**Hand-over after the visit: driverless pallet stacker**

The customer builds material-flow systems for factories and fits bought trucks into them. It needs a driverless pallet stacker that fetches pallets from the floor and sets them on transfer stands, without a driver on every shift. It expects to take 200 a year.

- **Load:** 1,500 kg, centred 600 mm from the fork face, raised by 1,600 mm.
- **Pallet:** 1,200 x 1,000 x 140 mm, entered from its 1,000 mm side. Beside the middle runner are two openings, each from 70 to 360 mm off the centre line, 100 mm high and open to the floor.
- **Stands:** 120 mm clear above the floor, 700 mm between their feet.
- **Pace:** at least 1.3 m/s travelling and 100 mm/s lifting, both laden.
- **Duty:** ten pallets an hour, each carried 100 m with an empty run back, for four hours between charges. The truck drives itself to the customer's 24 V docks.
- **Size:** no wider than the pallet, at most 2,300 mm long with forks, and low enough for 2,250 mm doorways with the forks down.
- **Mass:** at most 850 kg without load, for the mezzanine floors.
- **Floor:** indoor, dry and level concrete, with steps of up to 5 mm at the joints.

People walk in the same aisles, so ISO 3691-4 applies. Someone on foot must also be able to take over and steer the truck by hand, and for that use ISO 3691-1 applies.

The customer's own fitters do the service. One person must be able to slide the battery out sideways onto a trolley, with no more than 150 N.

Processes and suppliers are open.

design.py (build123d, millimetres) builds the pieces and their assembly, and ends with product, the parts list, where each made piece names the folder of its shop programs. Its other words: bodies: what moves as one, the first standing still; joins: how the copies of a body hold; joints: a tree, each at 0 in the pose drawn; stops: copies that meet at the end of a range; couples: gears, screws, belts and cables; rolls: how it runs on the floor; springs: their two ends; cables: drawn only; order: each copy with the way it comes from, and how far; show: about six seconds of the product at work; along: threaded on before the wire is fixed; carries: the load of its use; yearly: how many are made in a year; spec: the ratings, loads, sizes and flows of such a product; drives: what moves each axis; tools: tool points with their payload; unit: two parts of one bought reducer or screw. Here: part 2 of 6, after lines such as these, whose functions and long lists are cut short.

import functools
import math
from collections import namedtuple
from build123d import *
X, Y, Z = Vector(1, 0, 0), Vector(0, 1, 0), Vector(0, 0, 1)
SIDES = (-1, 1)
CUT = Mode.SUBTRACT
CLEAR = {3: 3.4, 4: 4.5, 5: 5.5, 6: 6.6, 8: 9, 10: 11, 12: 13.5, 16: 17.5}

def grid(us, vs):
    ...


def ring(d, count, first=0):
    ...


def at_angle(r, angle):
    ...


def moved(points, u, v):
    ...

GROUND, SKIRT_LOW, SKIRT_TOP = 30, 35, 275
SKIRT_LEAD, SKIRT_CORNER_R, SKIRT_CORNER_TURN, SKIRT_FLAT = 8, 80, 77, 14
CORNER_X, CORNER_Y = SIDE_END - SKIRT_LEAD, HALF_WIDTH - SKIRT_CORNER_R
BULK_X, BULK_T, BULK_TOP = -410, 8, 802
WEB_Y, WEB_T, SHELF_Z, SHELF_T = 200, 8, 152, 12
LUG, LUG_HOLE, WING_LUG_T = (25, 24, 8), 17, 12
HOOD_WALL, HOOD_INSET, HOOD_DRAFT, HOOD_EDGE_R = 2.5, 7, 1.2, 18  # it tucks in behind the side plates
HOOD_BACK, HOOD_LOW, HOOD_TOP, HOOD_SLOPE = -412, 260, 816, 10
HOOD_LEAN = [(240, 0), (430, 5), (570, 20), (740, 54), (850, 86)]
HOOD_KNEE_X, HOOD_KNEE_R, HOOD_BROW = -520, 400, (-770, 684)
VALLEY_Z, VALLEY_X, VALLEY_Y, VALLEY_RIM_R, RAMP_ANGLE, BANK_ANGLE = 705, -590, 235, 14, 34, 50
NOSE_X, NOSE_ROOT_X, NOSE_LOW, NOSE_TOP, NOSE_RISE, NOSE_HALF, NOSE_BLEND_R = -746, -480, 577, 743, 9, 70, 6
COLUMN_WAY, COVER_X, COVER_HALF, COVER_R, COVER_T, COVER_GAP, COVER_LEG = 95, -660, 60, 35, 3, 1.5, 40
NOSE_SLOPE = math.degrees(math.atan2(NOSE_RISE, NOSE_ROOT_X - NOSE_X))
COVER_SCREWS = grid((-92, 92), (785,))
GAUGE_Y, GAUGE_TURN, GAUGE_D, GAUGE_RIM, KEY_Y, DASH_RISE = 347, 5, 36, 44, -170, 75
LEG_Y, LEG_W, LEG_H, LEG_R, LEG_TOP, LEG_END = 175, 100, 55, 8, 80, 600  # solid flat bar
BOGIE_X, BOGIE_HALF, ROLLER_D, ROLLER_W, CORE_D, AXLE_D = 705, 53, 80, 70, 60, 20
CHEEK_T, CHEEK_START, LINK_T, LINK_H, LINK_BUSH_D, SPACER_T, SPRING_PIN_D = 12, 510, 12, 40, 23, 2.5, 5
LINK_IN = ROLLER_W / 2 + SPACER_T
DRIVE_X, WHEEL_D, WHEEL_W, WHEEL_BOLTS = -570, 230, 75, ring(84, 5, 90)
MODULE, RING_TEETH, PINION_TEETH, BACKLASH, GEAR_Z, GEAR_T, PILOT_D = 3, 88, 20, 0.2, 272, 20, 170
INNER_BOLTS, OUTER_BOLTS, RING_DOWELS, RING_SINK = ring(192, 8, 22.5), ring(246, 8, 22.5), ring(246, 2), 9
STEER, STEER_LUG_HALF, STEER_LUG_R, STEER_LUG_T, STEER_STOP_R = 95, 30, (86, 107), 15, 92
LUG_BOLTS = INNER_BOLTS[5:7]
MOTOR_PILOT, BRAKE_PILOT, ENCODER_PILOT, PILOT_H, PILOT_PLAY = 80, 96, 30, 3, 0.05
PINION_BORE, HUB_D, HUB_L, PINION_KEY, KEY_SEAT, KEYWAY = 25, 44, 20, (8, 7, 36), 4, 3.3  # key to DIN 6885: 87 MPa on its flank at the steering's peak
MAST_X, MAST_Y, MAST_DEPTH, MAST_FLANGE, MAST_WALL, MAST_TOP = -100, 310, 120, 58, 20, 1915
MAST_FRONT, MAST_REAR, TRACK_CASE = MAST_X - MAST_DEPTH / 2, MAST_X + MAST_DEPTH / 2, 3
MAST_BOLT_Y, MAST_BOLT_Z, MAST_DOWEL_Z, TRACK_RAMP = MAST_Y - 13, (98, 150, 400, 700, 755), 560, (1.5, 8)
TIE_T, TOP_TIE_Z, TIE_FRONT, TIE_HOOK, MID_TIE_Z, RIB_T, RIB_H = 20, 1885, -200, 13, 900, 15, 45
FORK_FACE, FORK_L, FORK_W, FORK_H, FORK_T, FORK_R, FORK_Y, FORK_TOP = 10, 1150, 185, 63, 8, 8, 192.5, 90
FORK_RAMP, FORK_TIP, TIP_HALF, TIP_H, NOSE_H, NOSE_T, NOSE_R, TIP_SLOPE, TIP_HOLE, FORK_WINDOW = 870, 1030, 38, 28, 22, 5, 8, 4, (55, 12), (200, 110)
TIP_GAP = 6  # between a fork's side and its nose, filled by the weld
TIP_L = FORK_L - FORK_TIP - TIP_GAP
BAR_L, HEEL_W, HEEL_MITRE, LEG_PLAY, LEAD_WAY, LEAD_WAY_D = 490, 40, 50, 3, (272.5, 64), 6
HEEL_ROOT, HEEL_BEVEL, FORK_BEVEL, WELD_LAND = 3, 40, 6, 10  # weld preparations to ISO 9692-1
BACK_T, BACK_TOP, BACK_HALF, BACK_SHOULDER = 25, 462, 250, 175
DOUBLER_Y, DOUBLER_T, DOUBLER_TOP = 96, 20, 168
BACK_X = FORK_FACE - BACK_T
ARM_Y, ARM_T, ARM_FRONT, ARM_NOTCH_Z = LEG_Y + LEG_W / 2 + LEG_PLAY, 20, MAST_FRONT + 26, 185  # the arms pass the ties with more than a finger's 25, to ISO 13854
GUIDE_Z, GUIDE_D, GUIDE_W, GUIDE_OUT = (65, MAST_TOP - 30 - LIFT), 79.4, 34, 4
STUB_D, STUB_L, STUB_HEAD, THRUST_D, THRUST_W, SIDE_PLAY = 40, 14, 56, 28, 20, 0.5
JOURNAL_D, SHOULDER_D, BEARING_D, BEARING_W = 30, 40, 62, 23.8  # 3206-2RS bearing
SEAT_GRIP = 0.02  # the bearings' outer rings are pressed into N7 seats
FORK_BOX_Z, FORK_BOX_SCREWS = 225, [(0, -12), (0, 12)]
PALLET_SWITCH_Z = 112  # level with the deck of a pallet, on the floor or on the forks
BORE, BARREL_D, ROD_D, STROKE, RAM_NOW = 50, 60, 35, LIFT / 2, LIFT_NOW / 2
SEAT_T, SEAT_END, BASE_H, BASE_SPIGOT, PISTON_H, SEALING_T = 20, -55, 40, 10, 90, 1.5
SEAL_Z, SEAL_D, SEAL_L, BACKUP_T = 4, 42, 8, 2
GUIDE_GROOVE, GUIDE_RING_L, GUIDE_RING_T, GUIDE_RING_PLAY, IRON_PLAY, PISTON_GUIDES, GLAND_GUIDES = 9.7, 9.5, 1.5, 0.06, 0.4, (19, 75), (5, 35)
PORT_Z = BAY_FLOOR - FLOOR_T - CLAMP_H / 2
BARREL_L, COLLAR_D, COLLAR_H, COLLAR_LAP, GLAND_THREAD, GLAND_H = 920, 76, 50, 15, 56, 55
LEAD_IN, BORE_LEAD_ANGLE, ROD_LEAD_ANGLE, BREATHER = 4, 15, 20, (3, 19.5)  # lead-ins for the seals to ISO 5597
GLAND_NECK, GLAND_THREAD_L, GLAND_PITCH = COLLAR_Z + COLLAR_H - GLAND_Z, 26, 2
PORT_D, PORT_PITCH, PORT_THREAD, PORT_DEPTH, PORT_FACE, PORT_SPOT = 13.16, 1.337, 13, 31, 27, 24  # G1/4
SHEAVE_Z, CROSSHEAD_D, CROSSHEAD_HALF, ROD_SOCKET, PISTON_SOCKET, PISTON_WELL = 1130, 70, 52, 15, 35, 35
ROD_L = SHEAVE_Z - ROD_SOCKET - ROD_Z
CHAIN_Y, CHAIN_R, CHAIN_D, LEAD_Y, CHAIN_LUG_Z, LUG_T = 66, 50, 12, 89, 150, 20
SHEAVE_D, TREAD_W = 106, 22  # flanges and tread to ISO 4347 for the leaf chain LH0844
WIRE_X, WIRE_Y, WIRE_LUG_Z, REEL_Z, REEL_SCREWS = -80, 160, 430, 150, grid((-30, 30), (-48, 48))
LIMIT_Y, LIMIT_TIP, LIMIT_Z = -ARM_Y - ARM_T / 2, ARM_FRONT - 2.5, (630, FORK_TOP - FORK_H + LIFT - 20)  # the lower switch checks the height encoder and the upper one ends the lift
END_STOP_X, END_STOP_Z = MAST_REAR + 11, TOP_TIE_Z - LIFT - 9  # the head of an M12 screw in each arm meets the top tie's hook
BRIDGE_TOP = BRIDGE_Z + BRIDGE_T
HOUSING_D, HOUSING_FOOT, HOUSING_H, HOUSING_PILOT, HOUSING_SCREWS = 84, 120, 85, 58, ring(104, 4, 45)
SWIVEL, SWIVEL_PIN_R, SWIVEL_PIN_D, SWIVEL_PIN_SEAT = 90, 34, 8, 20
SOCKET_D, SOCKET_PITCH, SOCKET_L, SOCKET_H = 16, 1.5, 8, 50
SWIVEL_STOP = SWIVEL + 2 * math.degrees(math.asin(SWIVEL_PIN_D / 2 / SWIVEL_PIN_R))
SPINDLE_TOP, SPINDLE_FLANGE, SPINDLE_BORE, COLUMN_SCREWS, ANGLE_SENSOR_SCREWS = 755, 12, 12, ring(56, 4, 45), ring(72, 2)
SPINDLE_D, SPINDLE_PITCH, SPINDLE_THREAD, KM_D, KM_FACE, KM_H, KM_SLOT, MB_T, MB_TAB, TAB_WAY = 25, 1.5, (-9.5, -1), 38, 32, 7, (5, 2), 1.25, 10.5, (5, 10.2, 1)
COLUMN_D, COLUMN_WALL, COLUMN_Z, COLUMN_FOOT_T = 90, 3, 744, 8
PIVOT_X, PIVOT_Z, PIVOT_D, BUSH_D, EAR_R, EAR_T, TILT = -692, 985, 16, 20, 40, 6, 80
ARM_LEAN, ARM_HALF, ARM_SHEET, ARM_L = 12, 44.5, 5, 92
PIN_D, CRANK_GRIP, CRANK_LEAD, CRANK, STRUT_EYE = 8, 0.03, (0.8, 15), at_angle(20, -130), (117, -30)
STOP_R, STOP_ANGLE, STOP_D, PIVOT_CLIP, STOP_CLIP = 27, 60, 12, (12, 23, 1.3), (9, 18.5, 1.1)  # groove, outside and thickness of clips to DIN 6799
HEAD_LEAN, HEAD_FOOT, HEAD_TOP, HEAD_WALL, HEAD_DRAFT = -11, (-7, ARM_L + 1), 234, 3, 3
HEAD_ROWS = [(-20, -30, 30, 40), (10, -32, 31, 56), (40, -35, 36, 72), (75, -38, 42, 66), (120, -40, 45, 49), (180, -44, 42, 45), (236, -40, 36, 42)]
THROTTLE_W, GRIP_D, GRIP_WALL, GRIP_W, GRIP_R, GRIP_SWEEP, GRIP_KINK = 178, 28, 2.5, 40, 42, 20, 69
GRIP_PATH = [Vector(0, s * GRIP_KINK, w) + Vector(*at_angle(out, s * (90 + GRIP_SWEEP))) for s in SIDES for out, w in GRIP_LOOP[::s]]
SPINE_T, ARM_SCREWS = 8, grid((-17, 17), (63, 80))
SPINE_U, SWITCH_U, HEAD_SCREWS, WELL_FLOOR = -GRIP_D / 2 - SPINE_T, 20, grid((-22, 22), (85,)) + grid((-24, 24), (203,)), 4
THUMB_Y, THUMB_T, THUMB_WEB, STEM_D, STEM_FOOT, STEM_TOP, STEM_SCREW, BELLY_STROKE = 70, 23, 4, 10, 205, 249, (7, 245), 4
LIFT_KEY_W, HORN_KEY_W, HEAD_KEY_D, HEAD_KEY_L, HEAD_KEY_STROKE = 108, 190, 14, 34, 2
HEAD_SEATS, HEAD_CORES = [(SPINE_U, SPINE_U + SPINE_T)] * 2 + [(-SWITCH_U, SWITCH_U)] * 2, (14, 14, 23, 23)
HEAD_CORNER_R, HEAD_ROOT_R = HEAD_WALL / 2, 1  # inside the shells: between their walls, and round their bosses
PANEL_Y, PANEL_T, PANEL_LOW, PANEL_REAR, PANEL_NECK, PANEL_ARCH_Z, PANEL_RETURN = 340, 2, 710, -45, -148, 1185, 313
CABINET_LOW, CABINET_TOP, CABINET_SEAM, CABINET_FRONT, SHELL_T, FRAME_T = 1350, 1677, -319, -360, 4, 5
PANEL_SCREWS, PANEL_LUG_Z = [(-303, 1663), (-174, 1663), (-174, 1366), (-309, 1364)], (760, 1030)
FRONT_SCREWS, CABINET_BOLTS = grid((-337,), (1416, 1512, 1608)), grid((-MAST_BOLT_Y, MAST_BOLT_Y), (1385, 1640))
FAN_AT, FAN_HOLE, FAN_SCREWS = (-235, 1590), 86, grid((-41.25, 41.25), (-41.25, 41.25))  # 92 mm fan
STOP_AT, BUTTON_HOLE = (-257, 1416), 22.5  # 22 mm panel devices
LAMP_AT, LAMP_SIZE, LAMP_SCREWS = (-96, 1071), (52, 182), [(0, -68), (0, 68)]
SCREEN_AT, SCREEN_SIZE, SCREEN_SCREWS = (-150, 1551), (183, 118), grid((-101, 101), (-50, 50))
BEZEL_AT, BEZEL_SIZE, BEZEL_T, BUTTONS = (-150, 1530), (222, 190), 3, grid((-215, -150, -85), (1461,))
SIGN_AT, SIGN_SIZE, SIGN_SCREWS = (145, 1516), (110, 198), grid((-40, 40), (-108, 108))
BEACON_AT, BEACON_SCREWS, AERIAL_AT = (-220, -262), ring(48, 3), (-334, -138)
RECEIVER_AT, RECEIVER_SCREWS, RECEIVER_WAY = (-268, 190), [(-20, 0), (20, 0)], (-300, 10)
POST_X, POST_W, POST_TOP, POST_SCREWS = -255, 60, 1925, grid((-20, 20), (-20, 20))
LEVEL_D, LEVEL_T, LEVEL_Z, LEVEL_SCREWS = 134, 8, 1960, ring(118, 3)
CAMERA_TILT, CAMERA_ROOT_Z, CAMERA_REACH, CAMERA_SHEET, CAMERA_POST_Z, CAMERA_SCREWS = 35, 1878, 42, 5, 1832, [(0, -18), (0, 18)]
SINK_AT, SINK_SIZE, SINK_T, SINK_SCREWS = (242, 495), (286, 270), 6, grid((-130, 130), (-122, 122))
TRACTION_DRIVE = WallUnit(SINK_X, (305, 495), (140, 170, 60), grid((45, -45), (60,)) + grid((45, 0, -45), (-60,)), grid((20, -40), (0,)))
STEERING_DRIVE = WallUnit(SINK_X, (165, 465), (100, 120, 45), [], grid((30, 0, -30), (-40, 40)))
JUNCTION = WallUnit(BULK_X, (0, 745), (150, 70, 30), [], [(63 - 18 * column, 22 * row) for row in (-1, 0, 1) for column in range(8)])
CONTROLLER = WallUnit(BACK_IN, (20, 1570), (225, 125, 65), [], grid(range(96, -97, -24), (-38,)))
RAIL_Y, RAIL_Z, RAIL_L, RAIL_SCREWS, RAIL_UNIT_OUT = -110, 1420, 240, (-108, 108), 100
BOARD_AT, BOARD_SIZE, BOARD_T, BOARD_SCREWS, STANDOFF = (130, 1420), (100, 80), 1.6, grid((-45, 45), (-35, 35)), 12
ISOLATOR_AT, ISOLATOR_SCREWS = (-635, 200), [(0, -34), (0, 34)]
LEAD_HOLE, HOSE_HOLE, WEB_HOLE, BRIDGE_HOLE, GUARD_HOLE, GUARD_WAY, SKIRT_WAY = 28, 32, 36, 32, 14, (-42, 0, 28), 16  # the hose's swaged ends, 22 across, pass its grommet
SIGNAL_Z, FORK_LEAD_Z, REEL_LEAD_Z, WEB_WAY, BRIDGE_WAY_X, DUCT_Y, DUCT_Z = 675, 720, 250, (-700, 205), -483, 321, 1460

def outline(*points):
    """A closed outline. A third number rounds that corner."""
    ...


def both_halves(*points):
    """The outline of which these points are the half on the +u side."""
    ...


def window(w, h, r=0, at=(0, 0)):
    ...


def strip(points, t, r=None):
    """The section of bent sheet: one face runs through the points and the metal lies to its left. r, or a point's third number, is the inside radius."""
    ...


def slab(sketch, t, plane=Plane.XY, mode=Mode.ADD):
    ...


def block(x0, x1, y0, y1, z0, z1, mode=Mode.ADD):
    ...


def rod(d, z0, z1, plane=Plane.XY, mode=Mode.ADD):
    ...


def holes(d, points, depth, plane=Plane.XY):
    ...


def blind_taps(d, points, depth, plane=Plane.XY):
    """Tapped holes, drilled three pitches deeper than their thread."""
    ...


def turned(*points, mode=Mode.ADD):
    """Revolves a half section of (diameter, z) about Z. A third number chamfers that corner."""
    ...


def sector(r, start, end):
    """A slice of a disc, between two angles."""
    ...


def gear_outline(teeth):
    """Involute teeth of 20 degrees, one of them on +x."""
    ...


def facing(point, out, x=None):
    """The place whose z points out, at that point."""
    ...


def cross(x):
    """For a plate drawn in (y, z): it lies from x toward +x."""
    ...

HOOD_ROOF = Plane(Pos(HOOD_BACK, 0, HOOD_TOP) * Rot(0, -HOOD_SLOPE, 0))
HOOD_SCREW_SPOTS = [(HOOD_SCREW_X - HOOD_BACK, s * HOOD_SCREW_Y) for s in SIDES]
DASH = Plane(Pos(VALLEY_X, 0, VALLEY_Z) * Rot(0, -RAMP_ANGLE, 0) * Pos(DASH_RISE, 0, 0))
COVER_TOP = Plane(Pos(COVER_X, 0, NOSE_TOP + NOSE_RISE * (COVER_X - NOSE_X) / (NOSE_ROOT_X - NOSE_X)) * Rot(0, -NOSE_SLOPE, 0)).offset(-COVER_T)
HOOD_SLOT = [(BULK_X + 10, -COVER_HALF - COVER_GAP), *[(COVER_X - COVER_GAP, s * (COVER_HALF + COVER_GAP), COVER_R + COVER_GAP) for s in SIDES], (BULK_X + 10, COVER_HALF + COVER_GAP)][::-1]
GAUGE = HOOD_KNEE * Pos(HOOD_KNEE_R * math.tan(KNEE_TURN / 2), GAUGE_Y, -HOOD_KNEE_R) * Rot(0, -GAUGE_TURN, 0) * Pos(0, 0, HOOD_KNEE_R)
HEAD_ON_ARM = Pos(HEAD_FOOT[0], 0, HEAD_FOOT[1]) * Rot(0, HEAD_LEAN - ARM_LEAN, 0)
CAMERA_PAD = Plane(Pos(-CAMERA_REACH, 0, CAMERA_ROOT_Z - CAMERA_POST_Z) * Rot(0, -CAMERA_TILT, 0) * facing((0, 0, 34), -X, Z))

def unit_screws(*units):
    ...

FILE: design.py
# Load rollers


def make_bogie_link():
    with BuildPart() as link:
        with BuildSketch():
            SlotCenterToCenter(2 * BOGIE_HALF, LINK_H)
        extrude(amount=LINK_T)
        holes(LINK_BUSH_D, [(0, 0)], LINK_T)
        holes(AXLE_D, grid((-BOGIE_HALF, BOGIE_HALF), (0,)), LINK_T)
        holes(SPRING_PIN_D, grid((-BOGIE_HALF, BOGIE_HALF), (LINK_T / 2,)), 100, Plane.XZ.offset(-50))
    return link.part


def cross_pinned(half, inset, d):
    with BuildPart() as pin:
        turned((0, -half), (d, -half, 0.8), (d, half, 0.8), (0, half))
        holes(SPRING_PIN_D, grid((0,), (inset - half, half - inset)), 100, Plane.XZ.offset(-50))
    return pin.part


def make_roller_axle():
    return cross_pinned(LINK_IN + LINK_T, LINK_T / 2, AXLE_D)


def make_bogie_pin():
    return cross_pinned(LEG_W / 2 + CHEEK_T, CHEEK_T / 2, AXLE_D - 0.03)


def make_roller_core():  # bought with its tread cast on; seats for two sealed 6204
    half, seat, d = ROLLER_W / 2, ROLLER_W / 2 - 14, 47 - SEAT_GRIP
    with BuildPart() as core:
        turned((d, -half, 0.5), (CORE_D, -half), (CORE_D, half), (d, half, 0.5), (d, seat), (41, seat), (41, -seat), (d, -seat))
    return core.part


def make_roller_spacer():
    with BuildPart() as spacer:
        turned((AXLE_D + 0.2, 0), (27, 0), (27, SPACER_T), (AXLE_D + 0.2, SPACER_T))
    return spacer.part


# Steering gears


def make_ring_gear():
    with BuildPart() as gear:
        slab(gear_outline(RING_TEETH), GEAR_T)
        turned((0, 0), (PILOT_D + 2, 0), (PILOT_D, 1), (PILOT_D, GEAR_T - 1), (PILOT_D + 2, GEAR_T), (0, GEAR_T), mode=CUT)
        holes(CLEAR[8], INNER_BOLTS, GEAR_T)
    return gear.part


def make_steering_pinion():  # keyway to DIN 6885
    with BuildPart() as pinion:
        slab(gear_outline(PINION_TEETH), GEAR_T)
        turned((0, -HUB_L), (HUB_D, -HUB_L, 1), (HUB_D, 0), (0, 0))
        turned((0, -HUB_L), (PINION_BORE + 1, -HUB_L), (PINION_BORE, 0.5 - HUB_L), (PINION_BORE, GEAR_T - 0.5), (PINION_BORE + 1, GEAR_T), (0, GEAR_T), mode=CUT)
        block(0, PINION_BORE / 2 + KEYWAY, -PINION_KEY[0] / 2, PINION_KEY[0] / 2, -HUB_L, GEAR_T, CUT)
    return pinion.part


def make_steering_lug():
    with BuildPart() as lug:
        slab(sector(STEER_LUG_R[1], -90 - STEER_LUG_HALF, -90 + STEER_LUG_HALF), STEER_LUG_T)
        holes(2 * STEER_LUG_R[0], [(0, 0)], STEER_LUG_T)
        holes(CLEAR[8], LUG_BOLTS, STEER_LUG_T)
    return lug.part


# Mast


def mast_upright(s):
    """A channel with its back on y = 0. The holes lie in line with its web, off the rollers' hardened tracks. Ramps at its top lead the carriage in at assembly."""
    half, across, track, top = MAST_DEPTH / 2, MAST_Y - MAST_BOLT_Y, MAST_DEPTH / 2 - MAST_WALL, MAST_TOP - GROUND
    front = Plane.YZ.offset(s * half)
    with BuildPart() as channel:
        slab(both_halves((half, 0), (half, MAST_FLANGE), (track, MAST_FLANGE), (track, MAST_WALL)), top)
        slab(both_halves((track, top - TRACK_RAMP[1]), (track + TRACK_RAMP[0], top)), MAST_FLANGE - MAST_WALL, Plane.XZ.offset(-MAST_FLANGE), CUT)
        blind_taps(12, [(across, z - GROUND) for z in MAST_BOLT_Z], -s * 21, front)
        holes(10, [(across, MAST_DOWEL_Z - GROUND)], -s * 13, front)
        blind_taps(8, [(across, z - GROUND) for y, z in CABINET_BOLTS if y > 0], -s * 15, front)
    return channel.part


def make_near_upright():
    return mast_upright(-1)


def make_far_upright():
    return mast_upright(1)


def make_top_tie():
    """It runs round each channel and hooks behind the flange that the upper roller bears on."""
    out, tip, hook = MAST_Y + 15, MAST_Y - MAST_FLANGE, MAST_REAR + TIE_HOOK
    with BuildPart() as tie:
        slab(both_halves((MAST_Y - 20, TIE_FRONT), (out, TIE_FRONT + 30, 15), (out, hook, 15), (tip, hook), (tip, MAST_REAR), (MAST_Y, MAST_REAR), (MAST_Y, MAST_FRONT)), TIE_T)
    return tie.part


def make_middle_tie():
    """Holds the cylinder upright and takes the fixed ends of the chains."""
    front, edge = TIE_FRONT - MAST_X, MAST_FRONT - MAST_X
    with BuildPart() as tie:
        slab(both_halves((MAST_Y - 5, front, 15), (MAST_Y - 5, edge), (ARM_Y - 15, edge, 10), (LEAD_Y + 20, -28, 20), (45, -28, 8), (45, 45, 38)), TIE_T)
        holes(BARREL_D + 0.6, [(0, 0)], TIE_T)
        holes(CLEAR[16], grid((-CHAIN_Y, CHAIN_Y), (-CHAIN_R,)), TIE_T)
        holes(9, grid((-LEAD_Y, LEAD_Y), (-CHAIN_R,)), TIE_T)
    return tie.part


def make_tie_rib():
    with BuildPart() as rib:
        slab(both_halves((120, -RIB_H), (MAST_Y - 10, -20), (MAST_Y - 10, 0)), RIB_T)
    return rib.part


# Carriage, drawn lowered


def make_back_plate():
    out, notch = FORK_Y + FORK_W / 2 + WELD_LAND, LEG_W / 2 + LEG_PLAY
    with BuildPart() as plate:
        slab(both_halves((LEG_Y - notch, FORK_TOP - FORK_H), (LEG_Y - notch, LEG_TOP, LEG_R), (LEG_Y + notch, LEG_TOP, LEG_R), (LEG_Y + notch, FORK_TOP - FORK_H), (out, FORK_TOP - FORK_H),
                         (out, BACK_SHOULDER, 5), (BACK_HALF, BACK_SHOULDER + 25), (BACK_HALF, BACK_TOP)), BACK_T)
        for s in SIDES:
            slab(window(150, 130, 25, (s * 110, 330)), BACK_T, mode=CUT)
        holes(LEAD_WAY_D, grid((-LEAD_WAY[0], LEAD_WAY[0]), LEAD_WAY[1:]), BACK_T)  # on the heel's neutral axis, drilled after welding
        holes(12, [(0, PALLET_SWITCH_Z)], BACK_T)
        blind_taps(4, moved(FORK_BOX_SCREWS, BACK_T / 2, FORK_BOX_Z), -8, Plane(origin=(-BACK_HALF, 0, 0), x_dir=Z, z_dir=-X))
    return plate.part


def make_roller_arm():
    """Both switches look at its straight front edge. Near the top the pump runs only while the upper one sees it, until 20 before the end."""
    reach, front, low = BACK_X - MAST_X, ARM_FRONT - MAST_X, FORK_TOP - FORK_H
    with BuildPart() as arm:
        slab(outline((reach, low), (front, low), (front, GUIDE_Z[1] + 30, 30), (reach - 30, BACK_TOP, 10), (reach, BACK_TOP)), ARM_T)
        holes(STUB_D, grid((0,), GUIDE_Z), ARM_T)
        holes(12, [(END_STOP_X - MAST_X, END_STOP_Z)], ARM_T)
        slab(window(32, 20, 8, (reach, ARM_NOTCH_Z)), ARM_T, mode=CUT)
    return arm.part


TIP_PLACE = Pos(FORK_TIP + TIP_GAP, 0, -FORK_T) * Rot(0, TIP_SLOPE, 0)


def make_fork():
    """Cold-forming plate S355MC, which bends on one thickness. Its top face lies on z = 0, and its heel on x = 0. The tip is bent down, to lead under a pallet's deck.
    The heel is bevelled and welded through, under a hollow fillet with ground toes (FAT 112). The rated 4.4 kN m gives 70 MPa there, and about 105 at the hot spot."""
    half, flat = FORK_W / 2, FORK_W / 2 - FORK_R - FORK_T
    knee, root = TIP_PLACE.position, (TIP_PLACE * Pos(2, 0, 0)).position
    with BuildPart() as fork:
        slab(strip([(half, -FORK_H), (half, 0), (-half, 0), (-half, -FORK_H)], FORK_T, FORK_R), FORK_TIP, Plane.YZ)
        slab(outline((FORK_RAMP, -FORK_H), (FORK_TIP, -FORK_H), (FORK_TIP, -FORK_T - TIP_H)), FORK_W, Plane.XZ.offset(-half), CUT)
        slab(strip([(FORK_TIP, -FORK_T), (knee.X, knee.Z), (root.X, root.Z)], FORK_T, FORK_R), 2 * flat, Plane.XZ.offset(-flat))
        slab(outline((2, 3 - half), (TIP_L, -TIP_HALF, NOSE_R + NOSE_T), (TIP_L, TIP_HALF, NOSE_R + NOSE_T), (2, half - 3)), FORK_T, Plane(TIP_PLACE))
        slab(window(*FORK_WINDOW, 20, (BOGIE_X - FORK_FACE, 0)), FORK_T, Plane.XY.offset(-FORK_T), CUT)
        slab(outline((0, -FORK_BEVEL), (FORK_BEVEL, 0), (0, 0)), FORK_W, Plane.XZ.offset(-half), CUT)
    return fork.part


def make_heel_bar():
    """It lies outside the leg, in line with the roller arm. Its double bevel is welded through from above and below, and dressed flush before the fork goes over it."""
    half, root = (FORK_H - FORK_T) / 2, HEEL_ROOT / 2
    mouth, mitre = (half - root) * math.tan(math.radians(HEEL_BEVEL)), 2 * half * math.tan(math.radians(HEEL_MITRE))
    with BuildPart() as bar:
        slab(outline((0, -root), (mouth, -half), (BAR_L - mitre, -half), (BAR_L, half), (mouth, half), (0, root)), HEEL_W, Plane.XZ.offset(-HEEL_W / 2))
    return bar.part


def make_heel_doubler():
    """It bridges the leg's notch behind the back plate, so that the fork's whole width bears on the roller arm."""
    low, notch, roof = FORK_TOP - FORK_H + WELD_LAND, LEG_Y - LEG_W / 2 - LEG_PLAY, LEG_TOP + WELD_LAND
    with BuildPart() as doubler:
        slab(outline((DOUBLER_Y, low), (notch, low), (notch, roof, LEG_R), (ARM_Y, roof), (ARM_Y, DOUBLER_TOP), (DOUBLER_Y, DOUBLER_TOP, 30)), DOUBLER_T, Plane.XY.offset(-DOUBLER_T / 2))
    return doubler.part


def make_fork_nose():
    """Its top edge lies on z = 0. Its flanks run out flush with the fork's sides."""
    corners = [(-TIP_L, -FORK_W / 2), (0, -TIP_HALF), (0, TIP_HALF), (-TIP_L, FORK_W / 2)]
    with BuildPart() as nose:
        slab(strip(corners, NOSE_T, NOSE_R), TIP_H, Plane.XY.offset(-TIP_H))
        slab(window(20, FORK_W), TIP_H - NOSE_H, Plane.XY.offset(-TIP_H), CUT)
        holes(12, [(0, -NOSE_H / 2)], -NOSE_T, Plane.YZ)
        for tip, root in (corners[1::-1], corners[2:]):
            along = Vector(*root) - Vector(*tip)
            flank = Plane(origin=tip, x_dir=along, z_dir=along.cross(Z)).offset(-2 * NOSE_T)
            slab(outline((0, -NOSE_H), (15, -NOSE_H), (along.length, -TIP_H), (0, -TIP_H)), 4 * NOSE_T, flank, CUT)
            holes(TIP_HOLE[1], [(TIP_HOLE[0], -NOSE_H / 2)], 4 * NOSE_T, flank)
    return nose.part


def make_chain_lug():
    with BuildPart() as lug:
        slab(outline((BACK_X - MAST_X - CHAIN_R, -19), (BACK_X - MAST_X - CHAIN_R, 19), (-19, 19, 12), (-19, -19, 12)), LUG_T)
        holes(CLEAR[16], [(0, 0)], LUG_T)
    return lug.part


def make_wire_lug():
    with BuildPart() as lug:
        slab(outline((BACK_X - WIRE_X, -12), (BACK_X - WIRE_X, 12), (-12, 12, 8), (-12, -12, 8)), WEB_T)
        holes(3, [(0, 0)], WEB_T)
    return lug.part


# Lift cylinder


def make_barrel():  # cylinder tube EN 10305-1, honed to H8 with its collar welded on, its bore
    mouth = BORE + 2 * LEAD_IN * math.tan(math.radians(BORE_LEAD_ANGLE))
    with BuildPart() as barrel:
        turned((BORE, 0), (BARREL_D, 0), (BARREL_D, BARREL_L), (mouth, BARREL_L), (BORE, BARREL_L - LEAD_IN))
    return barrel.part


def make_cylinder_base():  # port G1/4
    top, port = BASE_H + BASE_SPIGOT, Plane.YZ.offset(-PORT_FACE)
    with BuildPart() as base:
        turned((0, 0.5 - SEAT_T), (20, 0.5 - SEAT_T, 1), (20, 0), (BARREL_D, 0, 1), (BARREL_D, BASE_H, 2), (BORE - 0.3, BASE_H), (BORE - 0.3, top, 1), (0, top))
        blind_taps(10, [(0, 0)], 18, Plane.XY.offset(0.5 - SEAT_T))
        rod(8, PORT_Z - LEG_TOP, top, mode=CUT)
        holes(PORT_SPOT, [(0, PORT_Z - LEG_TOP)], -10, port)
        holes(PORT_D, [(0, PORT_Z - LEG_TOP)], PORT_THREAD, port)
        holes(PORT_D - PORT_PITCH, [(0, PORT_Z - LEG_TOP)], PORT_DEPTH, port)
    return base.part


def make_cylinder_collar():  # thread M56 x 2
    with BuildPart() as collar:
        turned((BARREL_D + 0.3, 0, 0.5), (COLLAR_D, 0, 1), (COLLAR_D, COLLAR_H, 1), (GLAND_THREAD, COLLAR_H, 0.5), (GLAND_THREAD, COLLAR_LAP), (BARREL_D + 0.3, COLLAR_LAP))
        holes(BREATHER[0], [(0, BREATHER[1])], COLLAR_D, Plane.YZ)  # the breather lies past the seal's way in
    return collar.part


def make_gland():
    neck, thread, bore = GLAND_NECK, GLAND_NECK - GLAND_THREAD_L, ROD_D + IRON_PLAY
    with BuildPart() as gland:
        turned((bore, 0, 0.5), (BORE - 0.3, 0, 1), (BORE - 0.3, thread), (GLAND_THREAD, thread, 1.4), (GLAND_THREAD, neck - 4), (GLAND_THREAD - 3, neck - 4), (GLAND_THREAD - 3, neck), (COLLAR_D, neck),
               (COLLAR_D, GLAND_H, 1), (45, GLAND_H, 0.5), (45, GLAND_H - 7), (bore, GLAND_H - 7))
        for z in GLAND_GUIDES:
            rod(ROD_D + 2 * GUIDE_RING_T, z, z + GUIDE_GROOVE, mode=CUT)
        holes(6, ring(62, 2), -6, Plane.XY.offset(GLAND_H))  # for a pin spanner
    return gland.part


def make_piston():
    """The U-seal is stretched over the land at its foot, on a fitting cone. A back-up ring shuts the gap of 0.3 at most behind it."""
    d, floor, back, socket = BORE - IRON_PLAY, BORE - 2 * GUIDE_RING_T, SEAL_Z + SEAL_L + BACKUP_T, PISTON_H - PISTON_SOCKET
    grooves = [corner for z in PISTON_GUIDES for corner in ((d, z), (floor, z), (floor, z + GUIDE_GROOVE), (d, z + GUIDE_GROOVE))]
    with BuildPart() as piston:
        turned((20, 0), (d, 0, 1), (d, SEAL_Z - 0.1), (SEAL_D, SEAL_Z - 0.1), (SEAL_D, back), (d, back), *grooves, (d, PISTON_H, 1), (ROD_D + 0.1, PISTON_H, 0.5), (ROD_D + 0.1, socket),
               (CLEAR[12], socket), (CLEAR[12], PISTON_WELL), (20, PISTON_WELL))
    return piston.part


def make_piston_rod():
    nose = ROD_D - 2 * LEAD_IN * math.tan(math.radians(ROD_LEAD_ANGLE))
    with BuildPart() as bar:
        turned((0, 0), (ROD_D, 0, 0.5), (ROD_D, ROD_L - LEAD_IN), (nose, ROD_L), (0, ROD_L))
        blind_taps(12, [(0, 0)], 26)
        blind_taps(12, [(0, 0)], -26, Plane.XY.offset(ROD_L))
    return bar.part


def make_crosshead():
    """Its axis is Z, and the rod comes from -Y."""
    h, end = CROSSHEAD_HALF, CROSSHEAD_HALF + BEARING_W - 0.3
    half = [(CROSSHEAD_D, h - 4, 2), (SHOULDER_D, h - 4), (SHOULDER_D, h), (JOURNAL_D, h), (JOURNAL_D, end, 0.8), (0, end)]
    with BuildPart() as head:
        turned(*half, *[(d, -z, *edge) for d, z, *edge in reversed(half)])
        rod(ROD_D + 0.1, ROD_SOCKET, CROSSHEAD_D, Plane.XZ, CUT)
        rod(CLEAR[12], -CROSSHEAD_D, CROSSHEAD_D, Plane.XZ, CUT)
        rod(20, -CROSSHEAD_D, -20, Plane.XZ, CUT)
        for s in SIDES:
            blind_taps(10, [(0, 0)], -s * 20, Plane.XY.offset(s * end))
    return head.part


def make_sheave():
    """A tread for the leaf chain and, beside it, a groove for the fork's lead. Its lip is trapped between bearing and crosshead."""
    tread, rim, chain, lead, wide = 2 * CHAIN_R - CHAIN_D, SHEAVE_D, CHAIN_Y - CROSSHEAD_HALF, LEAD_Y - CROSSHEAD_HALF, 44
    near, far = chain - TREAD_W / 2, chain + TREAD_W / 2
    with BuildPart() as sheave:
        turned((BEARING_D - 8, -3), (rim, -3, 0.5), (rim, near), (tread, near), (tread, far), (rim, far), (rim, lead - 3.5), (tread + 6, lead - 3.5), (tread + 6, lead + 3.5), (rim, lead + 3.5),
               (rim, wide, 0.5), (BEARING_D + 2, wide, 0.5), (BEARING_D + 2, BEARING_W + 2), (BEARING_D - SEAT_GRIP, BEARING_W), (BEARING_D - SEAT_GRIP, 0), (BEARING_D - 8, 0))
    return sheave.part


def make_end_washer():
    with BuildPart() as washer:
        rod(SHOULDER_D, 0, 5)
        rod(CLEAR[10], 0, 5, mode=CUT)
    return washer.part


# Tiller


def make_tiller_housing():  # seats for two 6205
    d, pilot = 52 - SEAT_GRIP, HOUSING_PILOT - PILOT_PLAY
    with BuildPart() as housing:
        turned((d, -PILOT_H, 0.5), (pilot, -PILOT_H, 0.5), (pilot, 0), (HOUSING_FOOT, 0, 0.5), (HOUSING_FOOT, 8, 0.5), (HOUSING_D, 8), (HOUSING_D, HOUSING_H, 0.5), (d, HOUSING_H, 0.5), (d, HOUSING_H - 15), (46, HOUSING_H - 15), (46, 15), (d, 15))
        holes(CLEAR[8], HOUSING_SCREWS, 8)
        holes(SWIVEL_PIN_D, [at_angle(SWIVEL_PIN_R, s * SWIVEL_STOP) for s in SIDES], -SWIVEL_PIN_SEAT, Plane.XY.offset(HOUSING_H))
    return housing.part

def make_tiller_spindle():  # thread M25 x 1.5, with a way for the washer's tab
    top, d, (start, end), (wide, floor, reach) = SPINDLE_TOP - BRIDGE_TOP, SPINDLE_D, SPINDLE_THREAD, TAB_WAY
    with BuildPart() as spindle:
        turned((SPINDLE_BORE, -32), (18, -32, 0.5), (18, start), (d, start, 1), (d, end), (d - 2.3, end), (d - 2.3, end + 3), (d, end + 3), (d, HOUSING_H), (32, HOUSING_H), (32, top - SPINDLE_FLANGE), (82, top - SPINDLE_FLANGE, 0.5),
               (82, top, 0.5), (SPINDLE_BORE, top))
        with BuildSketch(Plane.YZ.offset(floor)):
            SlotCenterPoint((0, start), (0, reach), wide)
        extrude(amount=d / 2 - floor, mode=CUT)
        rod(SOCKET_D, top - SOCKET_L - 2.5, top, mode=CUT)
        rod(SOCKET_D - SOCKET_PITCH, top - SOCKET_L - 2.5 - 3 * SOCKET_PITCH, top, mode=CUT)
        holes(6, COLUMN_SCREWS, -SPINDLE_FLANGE, Plane.XY.offset(top))
        holes(SWIVEL_PIN_D, [(SWIVEL_PIN_R, 0)], -SPINDLE_FLANGE, Plane.XY.offset(top))
    return spindle.part


def make_column():
    top = PIVOT_Z - COLUMN_Z
    with BuildPart() as column:
        rod(COLUMN_D, 0, top)
        rod(COLUMN_D - 2 * COLUMN_WALL, 0, top, mode=CUT)
        holes(40, [(0, top - 27)], -COLUMN_D, Plane.YZ)  # way of gas spring and lead
        holes(PIN_D + 0.5, [(PIVOT_X + STRUT_EYE[0] - DRIVE_X, top + STRUT_EYE[1])], 2 * COLUMN_D, Plane.XZ.offset(-COLUMN_D))
    return column.part


def make_column_foot():
    with BuildPart() as foot:
        rod(COLUMN_D - 2 * COLUMN_WALL - 0.2, 0, COLUMN_FOOT_T)
        holes(24, [(0, 0)], COLUMN_FOOT_T)
        holes(CLEAR[6], COLUMN_SCREWS, COLUMN_FOOT_T)
    return foot.part


def make_tiller_ear():
    root = DRIVE_X - PIVOT_X + 14
    with BuildPart() as ear:
        rod(2 * EAR_R, 0, EAR_T)
        slab(outline((0, 0), (0, -EAR_R), (root, -52, 10), (root, 0, 4)), EAR_T)
        holes(PIVOT_D, [(0, 0)], EAR_T)
        holes(STOP_D, [at_angle(STOP_R, STOP_ANGLE)], EAR_T)
        holes(PIN_D, [STRUT_EYE], EAR_T)
    return ear.part


def make_tiller_arm():
    """A channel whose web faces the operator. The slots run on the stop pin."""
    web, bend, slack = -EAR_R, 2 * ARM_SHEET, math.degrees(0.2 / STOP_R)
    with BuildPart() as arm:
        slab(strip([(web + 20, ARM_HALF), (web, ARM_HALF), (web, -ARM_HALF), (web + 20, -ARM_HALF)], ARM_SHEET, ARM_SHEET), ARM_L - 12, Plane.XY.offset(12))
        holes(CLEAR[8], ARM_SCREWS, ARM_SHEET, Plane.YZ.offset(web))
        for y in (ARM_SHEET - ARM_HALF, ARM_HALF):
            cheek = Plane.XZ.offset(-y)
            slab(outline((web + bend + 2, 12), (web + bend + 2, -EAR_R, 24), (EAR_R, -EAR_R, 39), (EAR_R, 10, 40), (26, ARM_L), (web + bend + 2, ARM_L)), ARM_SHEET, cheek)
            holes(BUSH_D, [(0, 0)], ARM_SHEET, cheek)
            holes(PIN_D, [tuple(Vector(*CRANK).rotate(Axis.Z, ARM_LEAN))[:2]], ARM_SHEET, cheek)
            with BuildSketch(cheek):
                SlotArc(Edge.make_circle(STOP_R, start_angle=STOP_ANGLE + ARM_LEAN - TILT + slack, end_angle=STOP_ANGLE + ARM_LEAN - slack), STOP_D + 0.4)
            extrude(amount=ARM_SHEET, mode=CUT)
    return arm.part


def make_pivot_bush():
    with BuildPart() as bush:
        turned((PIVOT_D + 0.05, -2, 0.3), (23, -2), (23, 0), (BUSH_D + 0.04, 0), (BUSH_D + 0.04, ARM_SHEET, 0.3), (PIVOT_D + 0.05, ARM_SHEET, 0.3))
    return bush.part


def ear_pin(size, clip):
    """A headed pin through both ears, with the groove for its clip."""
    half, d, (groove, _, t) = COLUMN_D / 2 + EAR_T, size - 0.02, clip
    with BuildPart() as pin:
        turned((0, -half - 2.5), (size + 4, -half - 2.5, 0.8), (size + 4, -half), (d, -half), (d, half + 0.1), (groove, half + 0.1), (groove, half + t + 0.15), (d, half + t + 0.15), (d, half + 4, 0.8), (0, half + 4))
    return pin.part


def make_pivot_pin():
    return ear_pin(PIVOT_D, PIVOT_CLIP)


def make_tiller_stop():  # 1000 N at the grip gives 85 MPa in the ears and slots, and 180 MPa of bending
    return ear_pin(STOP_D, STOP_CLIP)


def make_crank_pin():
    """It carries the gas spring's eye. It is pressed in flush with both cheeks of the arm, and is captive between the ears."""
    d, (lead, angle) = PIN_D + CRANK_GRIP, CRANK_LEAD
    nose = d - 2 * lead * math.tan(math.radians(angle))
    with BuildPart() as pin:
        turned((0, -ARM_HALF), (nose, -ARM_HALF), (d, lead - ARM_HALF), (d, ARM_HALF - lead), (nose, ARM_HALF), (0, ARM_HALF))
    return pin.part


def make_tiller_spine():
    root = (HEAD_ON_ARM.inverse() * Pos(ARM_SHEET - EAR_R, 0, ARM_L - 40)).position
    knee = root.Z + (SPINE_U - root.X) / math.tan(math.radians(ARM_LEAN - HEAD_LEAN))
    with BuildPart() as spine:
        slab(strip([(SPINE_U, HEAD_SCREWS[0][1] + 14), (SPINE_U, knee), (root.X, root.Z)], SPINE_T, SPINE_T), 62, Plane.XZ.offset(-31))
        holes(CLEAR[4], HEAD_SCREWS[:2], SPINE_T, Plane.YZ.offset(SPINE_U))
        holes(8, ARM_SCREWS, SPINE_T, Plane(HEAD_ON_ARM.inverse() * cross(ARM_SHEET - EAR_R)))
    return spine.part


def make_handlebar():
    with BuildPart() as bar:
        with BuildLine() as path:
            FilletPolyline(*GRIP_PATH, radius=GRIP_R)
        with BuildSketch(Plane(origin=GRIP_PATH[0], z_dir=GRIP_PATH[1] - GRIP_PATH[0])):
            Circle(GRIP_D / 2)
            Circle(GRIP_D / 2 - GRIP_WALL, mode=CUT)
        sweep(path=path.line)
    return bar.part


HEAD_RIM = Plane.XY.rotated((0, ARM_LEAN - HEAD_LEAN, 0))


@functools.cache
def head_half(s, inset):
    """The solid that a head shell's outer face (inset 0) or its inner face bounds. z runs along the head, and -x faces the operator."""
    draft = math.tan(math.radians(HEAD_DRAFT))
    dome = lambda u, half: outline((0, -half), (u, abs(u) * draft - half, 20 - inset), (u, half - abs(u) * draft, 20 - inset), (0, half))
    crown = [(-60, 200 - inset), (-44 + inset / 2, 208 - inset, 10 + inset), (-20 + inset / 2, HEAD_TOP - 20 * draft - inset, 30 - inset)] if s < 0 else [(60, HEAD_TOP - 60 * draft - inset)]
    with BuildPart() as half:
        loft([Pos(0, 0, w) * dome(depths[s > 0] - s * inset, wide - inset) for w, *depths, wide in HEAD_ROWS])
        slab(outline(*crown, (0, HEAD_TOP - inset), (0, 260), (s * 60, 260)), 200, Plane.XZ.offset(-100), CUT)
    return half.part


def posts(s, d, start=0):
    """Tapered posts on the head's screws, from their seats out through a shell's wall."""
    with BuildPart() as part:
        for (y, w), seat in zip(HEAD_SCREWS, HEAD_SEATS):
            with Locations(facing((seat[s > 0] + s * start, y, w), s * X)):
                Cone(d / 2, d / 2 + 1, 70, align=(Align.CENTER, Align.CENTER, Align.MIN))
    return part.part


def head_wells():
    return posts(1, 8.5, WELL_FLOOR)


def head_room(s, bosses):
    """The room inside a head shell, rounded under the crown and at the bosses' roots."""
    with BuildPart() as room:
        add(head_half(s, HEAD_WALL))
        fillet([e for e in room.edges() if e.center().Z > THROTTLE_W and s * e.center().X > HEAD_CORNER_R], HEAD_CORNER_R)
        add(bosses, mode=CUT)
        fillet([e for e in room.edges(Select.NEW) if s * e.center().X > HEAD_CORNER_R], HEAD_ROOT_R)
    return room.part


def head_shell(s):
    bosses = posts(s, 13 if s > 0 else 9.5)
    with BuildPart() as shell:
        add(head_half(s, 0))
        split(bisect_by=HEAD_RIM)
        add(head_room(s, bosses), mode=CUT)
        if s > 0:
            add(split(bosses, Plane.YZ, Keep.BOTTOM, Mode.PRIVATE))
        holes(GRIP_D + 3.5, [(0, GRIP_W)], 200, Plane.XZ.offset(-100))
        holes(10, [(0, THROTTLE_W)], 200, Plane.XZ.offset(-100))
        holes(HEAD_KEY_D + 1, [(0, LIFT_KEY_W)], 200, Plane.XZ.offset(-100))
        rod(12, HEAD_TOP - 10, HEAD_TOP + 1, mode=CUT)
        for spot, (front, back), core in zip(HEAD_SCREWS, HEAD_SEATS, HEAD_CORES):
            if s > 0:
                holes(CLEAR[4], [spot], WELL_FLOOR, Plane.YZ.offset(back))
            else:
                holes(5, [spot], -8, Plane.YZ.offset(front))
                with Locations(facing((front, *spot), -X)):
                    Cone(2.4, 2.1, core, align=(Align.CENTER, Align.CENTER, Align.MIN), mode=CUT)
        if s > 0:
            add(head_wells(), mode=CUT)
            with Locations(facing((60, 0, HORN_KEY_W), -X)):
                Cone(HEAD_KEY_D / 2 + 0.2, HEAD_KEY_D / 2 + 1, 40, align=(Align.CENTER, Align.CENTER, Align.MIN), mode=CUT)
    return shell.part


def make_head_front():
    return head_shell(-1)


def make_head_back():
    return head_shell(1)


def butterfly(s):
    """The throttle's thumb wheel, on a shaft of 8 with a flat."""
    hub = Plane.XZ.offset(-THUMB_Y)
    with BuildPart() as wheel:
        slab(outline((24, -30, 20), (24, 27, 16), (-46, 34, 5), (-46, 20, 5), (-24, 8, 10), (-18, -30, 18)), THUMB_T, hub)
        slab(outline((-46, 34, 5), (-46, 20, 5), (-8, 19, 3), (-8, 30, 3)), 20, hub.offset(-20))
        with BuildSketch(hub.offset(THUMB_WEB)):
            Circle(4.15)
            with Locations((0, 4.15)):
                Rectangle(8, 2, mode=CUT)
        extrude(amount=THUMB_T, mode=CUT)
        holes(CLEAR[4], [(0, 0)], THUMB_WEB, hub)
        if s < 0:
            mirror(about=Plane.XZ, mode=Mode.REPLACE)
    return wheel.part


def make_near_butterfly():
    return butterfly(-1)


def make_far_butterfly():
    return butterfly(1)


def make_belly_button():
    with BuildPart() as button:
        slab(outline((-50, 213), (-45, 213), (-21, 239, 30), (30, 239), (30, 251, 6), (-26, 253, 45), (-53, 220, 4)), 76, Plane.XZ.offset(-38))
        fillet([e for face in button.faces().filter_by(Axis.Y) for e in face.edges()], 1.5)
        rod(STEM_D + 0.3, HEAD_TOP, STEM_TOP, mode=CUT)
        holes(CLEAR[3], [(0, STEM_SCREW[1])], STEM_SCREW[0], Plane.YZ)
        holes(6.5, [(0, STEM_SCREW[1])], 30, Plane.YZ.offset(STEM_SCREW[0]))
    return button.part


# Cabinet


def make_cabinet_shell():
    half, back = PANEL_Y - PANEL_T, Plane.YZ.offset(MAST_FRONT)
    with BuildPart() as shell:
        slab(strip([(CABINET_SEAM, CABINET_LOW), (MAST_FRONT, CABINET_LOW), (MAST_FRONT, CABINET_TOP), (CABINET_SEAM, CABINET_TOP)], SHELL_T, SHELL_T), 2 * half, Plane.XZ.offset(-half))
        holes(CLEAR[8], CABINET_BOLTS, -SHELL_T, back)
        for s in SIDES:
            slab(window(22, 70, 10, (s * DUCT_Y, DUCT_Z)), SHELL_T, back.offset(-SHELL_T), CUT)
        holes(12, [(LIMIT_Y, LIMIT_Z[1])], -SHELL_T, back)
        holes(4, unit_screws(CONTROLLER) + [(RAIL_Y + u, RAIL_Z) for u in RAIL_SCREWS], -SHELL_T, back)
        holes(4.2, moved(BOARD_SCREWS, *BOARD_AT), -SHELL_T, back)
        roof = Plane.XY.offset(CABINET_TOP)
        holes(CLEAR[6], moved(POST_SCREWS, POST_X, 0), -SHELL_T, roof)
        holes(22, [(POST_X, 0)], -SHELL_T, roof)
        holes(CLEAR[4], moved(BEACON_SCREWS, *BEACON_AT), -SHELL_T, roof)
        holes(12, [BEACON_AT], -SHELL_T, roof)
        holes(CLEAR[4], moved(RECEIVER_SCREWS, *RECEIVER_AT), SHELL_T, Plane.XY.offset(CABINET_LOW))
        holes(GUARD_HOLE, [RECEIVER_WAY], SHELL_T, Plane.XY.offset(CABINET_LOW))
    return shell.part


def make_cabinet_frame():
    front, back, low, top = CABINET_FRONT + 6, MAST_FRONT - SHELL_T, CABINET_LOW + SHELL_T, CABINET_TOP - SHELL_T
    with BuildPart() as frame:
        slab(outline((front, low, 5), (back, low, 5), (back, top, 5), (front, top, 5)), FRAME_T)
        holes(5, PANEL_SCREWS + FRONT_SCREWS, FRAME_T)
        holes(FAN_HOLE, [FAN_AT], FRAME_T)
        holes(CLEAR[4], moved(FAN_SCREWS, *FAN_AT), FRAME_T)
        holes(48, [STOP_AT], FRAME_T)
    return frame.part


def make_cabinet_front():
    t, face = PANEL_T, Plane.YZ.offset(CABINET_FRONT)
    back = CABINET_SEAM - 1
    with BuildPart() as front:
        slab(strip([(back, PANEL_Y), (CABINET_FRONT, PANEL_Y), (CABINET_FRONT, -PANEL_Y), (back, -PANEL_Y)], t, t), CABINET_TOP - CABINET_LOW - 4 * t - 1, Plane.XY.offset(CABINET_LOW + 2 * t + 0.5))
        slab(strip([(back, CABINET_TOP), (CABINET_FRONT, CABINET_TOP), (CABINET_FRONT, CABINET_LOW), (back, CABINET_LOW)], t, t), 2 * PANEL_Y - 4 * t - 1, Plane.XZ.offset(2 * t + 0.5 - PANEL_Y))
        holes(CLEAR[5], FRONT_SCREWS, 2 * PANEL_Y, Plane.XZ.offset(-PANEL_Y))
        slab(window(SCREEN_SIZE[0] + 1, SCREEN_SIZE[1] + 1, 2, SCREEN_AT), t, face, CUT)
        slab(window(SIGN_SIZE[0] + 1, SIGN_SIZE[1] + 1, 6, SIGN_AT), t, face, CUT)
        holes(CLEAR[4], moved(SCREEN_SCREWS, *SCREEN_AT) + moved(SIGN_SCREWS, *SIGN_AT), t, face)
        holes(BUTTON_HOLE, BUTTONS, t, face)
        holes(8.5, [AERIAL_AT], -t, Plane.XY.offset(CABINET_TOP))
    return front.part


def make_bezel():
    with BuildPart() as bezel:
        slab(window(*BEZEL_SIZE, 6, BEZEL_AT), BEZEL_T)
        slab(window(SCREEN_SIZE[0] + 1, SCREEN_SIZE[1] + 1, 2, SCREEN_AT), BEZEL_T, mode=CUT)
        holes(CLEAR[4], moved(SCREEN_SCREWS, *SCREEN_AT), BEZEL_T)
        holes(BUTTON_HOLE, BUTTONS, BEZEL_T)
    return bezel.part


def side_panel(s):
    """Closes the cabinet's end and runs down the mast as a duct for the looms."""
    t, face = PANEL_T, Plane.XZ.offset(-PANEL_Y)
    neck, rear = PANEL_NECK + 2 * t, PANEL_REAR - 2 * t
    with BuildPart() as panel:
        with BuildSketch(face):
            with BuildLine():
                edge = Polyline((CABINET_SEAM, CABINET_LOW), (CABINET_SEAM, CABINET_TOP), (rear, CABINET_TOP), (rear, PANEL_LOW), (neck + 1, PANEL_LOW), (neck + 1, PANEL_ARCH_Z), (PANEL_NECK, PANEL_ARCH_Z))
                ThreePointArc(edge @ 1, (-207, 1287), edge @ 0)
            make_face()
        extrude(amount=t)
        slab(strip([(neck + 6, PANEL_Y), (PANEL_NECK, PANEL_Y), (PANEL_NECK, PANEL_RETURN)], t, t), PANEL_ARCH_Z - PANEL_LOW - 2.5, Plane.XY.offset(PANEL_LOW))
        slab(strip([(PANEL_REAR, PANEL_RETURN), (PANEL_REAR, PANEL_Y), (rear - 6, PANEL_Y)], t, t), CABINET_TOP - PANEL_LOW, Plane.XY.offset(PANEL_LOW))
        holes(CLEAR[5], PANEL_SCREWS, t, face)
        holes(FAN_HOLE, [FAN_AT], t, face)
        holes(CLEAR[4], moved(FAN_SCREWS, *FAN_AT) + moved(LAMP_SCREWS, *LAMP_AT), t, face)
        holes(BUTTON_HOLE, [STOP_AT], t, face)
        holes(10, [LAMP_AT], t, face)
        holes(CLEAR[5], grid((MAST_Y + LUG_HOLE,), PANEL_LUG_Z), -t, Plane.YZ.offset(PANEL_REAR))
        if s < 0:
            mirror(about=Plane.XZ, mode=Mode.REPLACE)
    return panel.part


def make_near_panel():
    return side_panel(-1)


def make_far_panel():
    return side_panel(1)


def make_drive_plate():
    with BuildPart() as plate:
        slab(window(*SINK_SIZE, 6, SINK_AT), SINK_T)
        holes(CLEAR[6], moved(SINK_SCREWS, *SINK_AT), SINK_T)
        holes(5, unit_screws(TRACTION_DRIVE, STEERING_DRIVE), SINK_T)
    return plate.part


def make_lamp_board():
    with BuildPart() as board:
        slab(window(*BOARD_SIZE), BOARD_T)
        holes(3.2, BOARD_SCREWS, BOARD_T)
    return board.part


# Lidar mast

POST_OUTLINE = [tuple(Vector(u, v).rotate(Axis.Z, a))[:2] for a in (0, 90, 180, 270) for u, v in
                ((POST_W / 2, 2 - POST_W / 2), (POST_W / 2, -4), (POST_W / 2 - 8, -4), (POST_W / 2 - 8, 4), (POST_W / 2, 4), (POST_W / 2, POST_W / 2 - 2))]
POST_BORE = ring(26, 8, 22.5)


def make_lidar_post():
    """A slotted aluminium profile, 60 x 60."""
    length, front = POST_TOP - CABINET_TOP, Plane.YZ.offset(-POST_W / 2)
    with BuildPart() as post:
        slab(outline(*POST_OUTLINE), length)
        slab(outline(*POST_BORE), length, mode=CUT)
        blind_taps(6, POST_SCREWS, 16)
        blind_taps(6, POST_SCREWS, -16, Plane.XY.offset(length))
        blind_taps(5, grid((-17, 17), (CAMERA_POST_Z - CABINET_TOP,)), 10, front)
        holes(14, [(0, CAMERA_POST_Z - CABINET_TOP - 40)], POST_W / 2, front)
    return post.part


def make_post_plate():
    with BuildPart() as plate:
        rod(LEVEL_D, 0, LEVEL_T)
        holes(CLEAR[6], POST_SCREWS + LEVEL_SCREWS, LEVEL_T)
        holes(22, [(0, 0)], LEVEL_T)
    return plate.part


def make_level_plate():
    with BuildPart() as plate:
        rod(LEVEL_D, 0, LEVEL_T)
        holes(CLEAR[6], [(0, 0), *LEVEL_SCREWS], LEVEL_T)
    return plate.part


def make_camera_bracket():
    knee = (-CAMERA_REACH, CAMERA_ROOT_Z - CAMERA_POST_Z)
    tip = CAMERA_PAD.from_local_coords((28, 0, 0))
    with BuildPart() as bracket:
        slab(strip([(tip.X, tip.Z), knee, (-CAMERA_SHEET, knee[1]), (-CAMERA_SHEET, -10)], CAMERA_SHEET, 8), 56, Plane.XZ.offset(-28))
        holes(CLEAR[5], grid((-17, 17), (0,)), -CAMERA_SHEET, Plane.YZ)
        holes(CLEAR[4], CAMERA_SCREWS, -CAMERA_SHEET, CAMERA_PAD)
    return bracket.part


# Covers


def hood_plan(inset, lean):
    """The hood in plan, its front set back by lean."""
    turn, draft, back = math.radians(SKIRT_CORNER_TURN), math.radians(HOOD_DRAFT), HOOD_BACK + 30
    r, cx = SKIRT_CORNER_R - HOOD_INSET - inset, CORNER_X + lean
    cy = CORNER_Y - (HOOD_BACK - cx) * math.tan(draft)
    flank, cheek = (cx - r * math.sin(draft), cy + r * math.cos(draft)), (cx - r * math.sin(turn), cy + r * math.cos(turn))
    rear, front = (back, flank[1] + (back - flank[0]) * math.tan(draft)), cx + cy * math.tan(turn) - cy / math.cos(turn) - r
    other = lambda p: (p[0], -p[1])
    with BuildSketch() as plan:
        with BuildLine():
            Polyline(other(flank), other(rear), rear, flank)
            RadiusArc(flank, cheek, -r)
            ThreePointArc(cheek, (front, 0), other(cheek))
            RadiusArc(other(cheek), other(flank), -r)
        make_face()
    return plan.sketch


def hood_valley(inset):
    """The sunken dash between the hood's shoulders."""
    ramp, bank, front = math.radians(RAMP_ANGLE), math.radians(BANK_ANGLE), -900
    with BuildPart() as valley:
        sections = []
        for rise in (-20, 150):
            rear, half = VALLEY_X + rise / math.tan(ramp) + inset / math.sin(ramp), VALLEY_Y + rise / math.tan(bank) + inset / math.sin(bank)
            sections.append(Pos(0, 0, VALLEY_Z + rise) * window(rear - front, 2 * half, 50 + rise / 2 + 1.5 * inset, ((rear + front) / 2, 0)))
        loft(sections)
        split(bisect_by=Plane(Pos(VALLEY_X, 0, VALLEY_Z) * Rot(0, -3, 0)).offset(-inset))
    return valley.part


def hood_nose(inset):
    """The console that stands forward round the tiller's column."""
    with BuildPart() as nose:
        loft([Plane.YZ.offset(x) * window(2 * (NOSE_HALF + wider - inset), NOSE_TOP - NOSE_LOW + up + down - 2 * inset, 22 - inset, (0, (NOSE_TOP + up + NOSE_LOW - down) / 2))
              for x, wider, up, down in ((NOSE_ROOT_X, 30, NOSE_RISE, 20), (NOSE_X + inset, 0, 0, 0))])
        fillet(nose.faces().sort_by(Axis.X)[0].edges(), 12 - inset)
    return nose.part


@functools.cache
def hood_body(inset):
    """The solid that the hood's outer face (inset 0) or its inner face bounds."""
    with BuildPart() as body:
        loft([Pos(0, 0, z) * hood_plan(inset, lean) for z, lean in HOOD_LEAN])
        roof = lambda x: (x, HOOD_TOP + (x - HOOD_BACK) * math.tan(math.radians(HOOD_SLOPE)) - inset / math.cos(math.radians(HOOD_SLOPE)))
        brow = (HOOD_BROW[0], HOOD_BROW[1] - 1.1 * inset)
        slab(outline(roof(-350), (*roof(HOOD_KNEE_X), HOOD_KNEE_R - inset), brow, (brow[0], 900), (-350, 900)), 900, Plane.XZ.offset(-450), CUT)
        fillet([e for e in body.edges() if e.bounding_box().min.Z > 650 and e.center().X < HOOD_BACK and len({f.normal_at(e @ 0.5).Z > 0.7 for f in body.faces() if e in f.edges()}) == 2], HOOD_EDGE_R - inset)
        add(hood_valley(inset), mode=CUT)
        fillet(body.edges(Select.NEW), VALLEY_RIM_R - inset)
        add(hood_nose(inset))
        fillet(body.edges(Select.NEW), NOSE_BLEND_R + inset)
    return body.part


def make_hood():
    """Its slot is open to the rear: it lifts by 40 and draws off forward, with the tiller in place."""
    with BuildPart() as hood:
        add(hood_body(0))
        add(hood_body(HOOD_WALL), mode=CUT)
        split(bisect_by=Plane.YZ.offset(HOOD_BACK), keep=Keep.BOTTOM)
        split(bisect_by=Plane.XY.offset(HOOD_LOW))
        slab(outline(*HOOD_SLOT), 100, Plane.XY.offset(NOSE_TOP - 10), CUT)
        holes(16, [ISOLATOR_AT], 20, Plane.XY.offset(VALLEY_Z - 15))
        holes(CLEAR[6], HOOD_SCREW_SPOTS, -10, HOOD_ROOF.offset(2))
        holes(GAUGE_D + 0.5, [(0, 0)], -10, Plane(GAUGE).offset(2))
        holes(BUTTON_HOLE, [(0, KEY_Y)], -10, DASH.offset(2))
    return hood.part


def make_column_cover():
    """Fills the hood's slot, flush with nose, dash and roof. Its leg stands on the bridge, and its fork is screwed to the bulkhead."""
    slope, ramp, roof = (math.tan(math.radians(a)) for a in (NOSE_SLOPE, RAMP_ANGLE, HOOD_SLOPE))
    on_nose, on_roof = lambda x: (x, NOSE_TOP + slope * (x - NOSE_X)), lambda x: (x, HOOD_TOP + roof * (x - HOOD_BACK))
    meets_dash = lambda line, rise: line((line(0)[1] - VALLEY_Z + ramp * VALLEY_X) / (ramp - rise))
    low, face = COVER_SCREWS[0][1] - 12, Plane.YZ.offset(BULK_X)
    with BuildPart() as cover:
        slab(strip([(BULK_X, low), on_roof(BULK_X), (*meets_dash(on_roof, roof), VALLEY_RIM_R - COVER_T), (*meets_dash(on_nose, slope), NOSE_BLEND_R), on_nose(DRIVE_X)], COVER_T, COVER_T),
             2 * COVER_HALF, Plane.XZ.offset(-COVER_HALF))
        slab(outline((100, -COVER_HALF), (100, COVER_HALF), (0, COVER_HALF, COVER_R), (0, -COVER_HALF, COVER_R)), COVER_T, COVER_TOP)
        holes(COLUMN_WAY, [(DRIVE_X - COVER_X, 0)], COVER_T, COVER_TOP)
        slab(window(20, COVER_LEG + 2 * COVER_T), COVER_T, COVER_TOP, CUT)
        slab(strip([on_nose(COVER_X + 14), on_nose(COVER_X), (COVER_X, BRIDGE_TOP)], COVER_T, COVER_T), COVER_LEG, Plane.XZ.offset(-COVER_LEG / 2))
        slab(both_halves((COVER_SCREWS[1][0] + 13, low, 6), (COVER_SCREWS[1][0] + 13, BULK_TOP + 5, 6)), -COVER_T, face)
        slab(both_halves((JUNCTION.size[0] / 2 + 3, low), (JUNCTION.size[0] / 2 + 3, BULK_TOP - 6)), -COVER_T, face, CUT)
        holes(CLEAR[5], COVER_SCREWS, -COVER_T, face)
    return cover.part
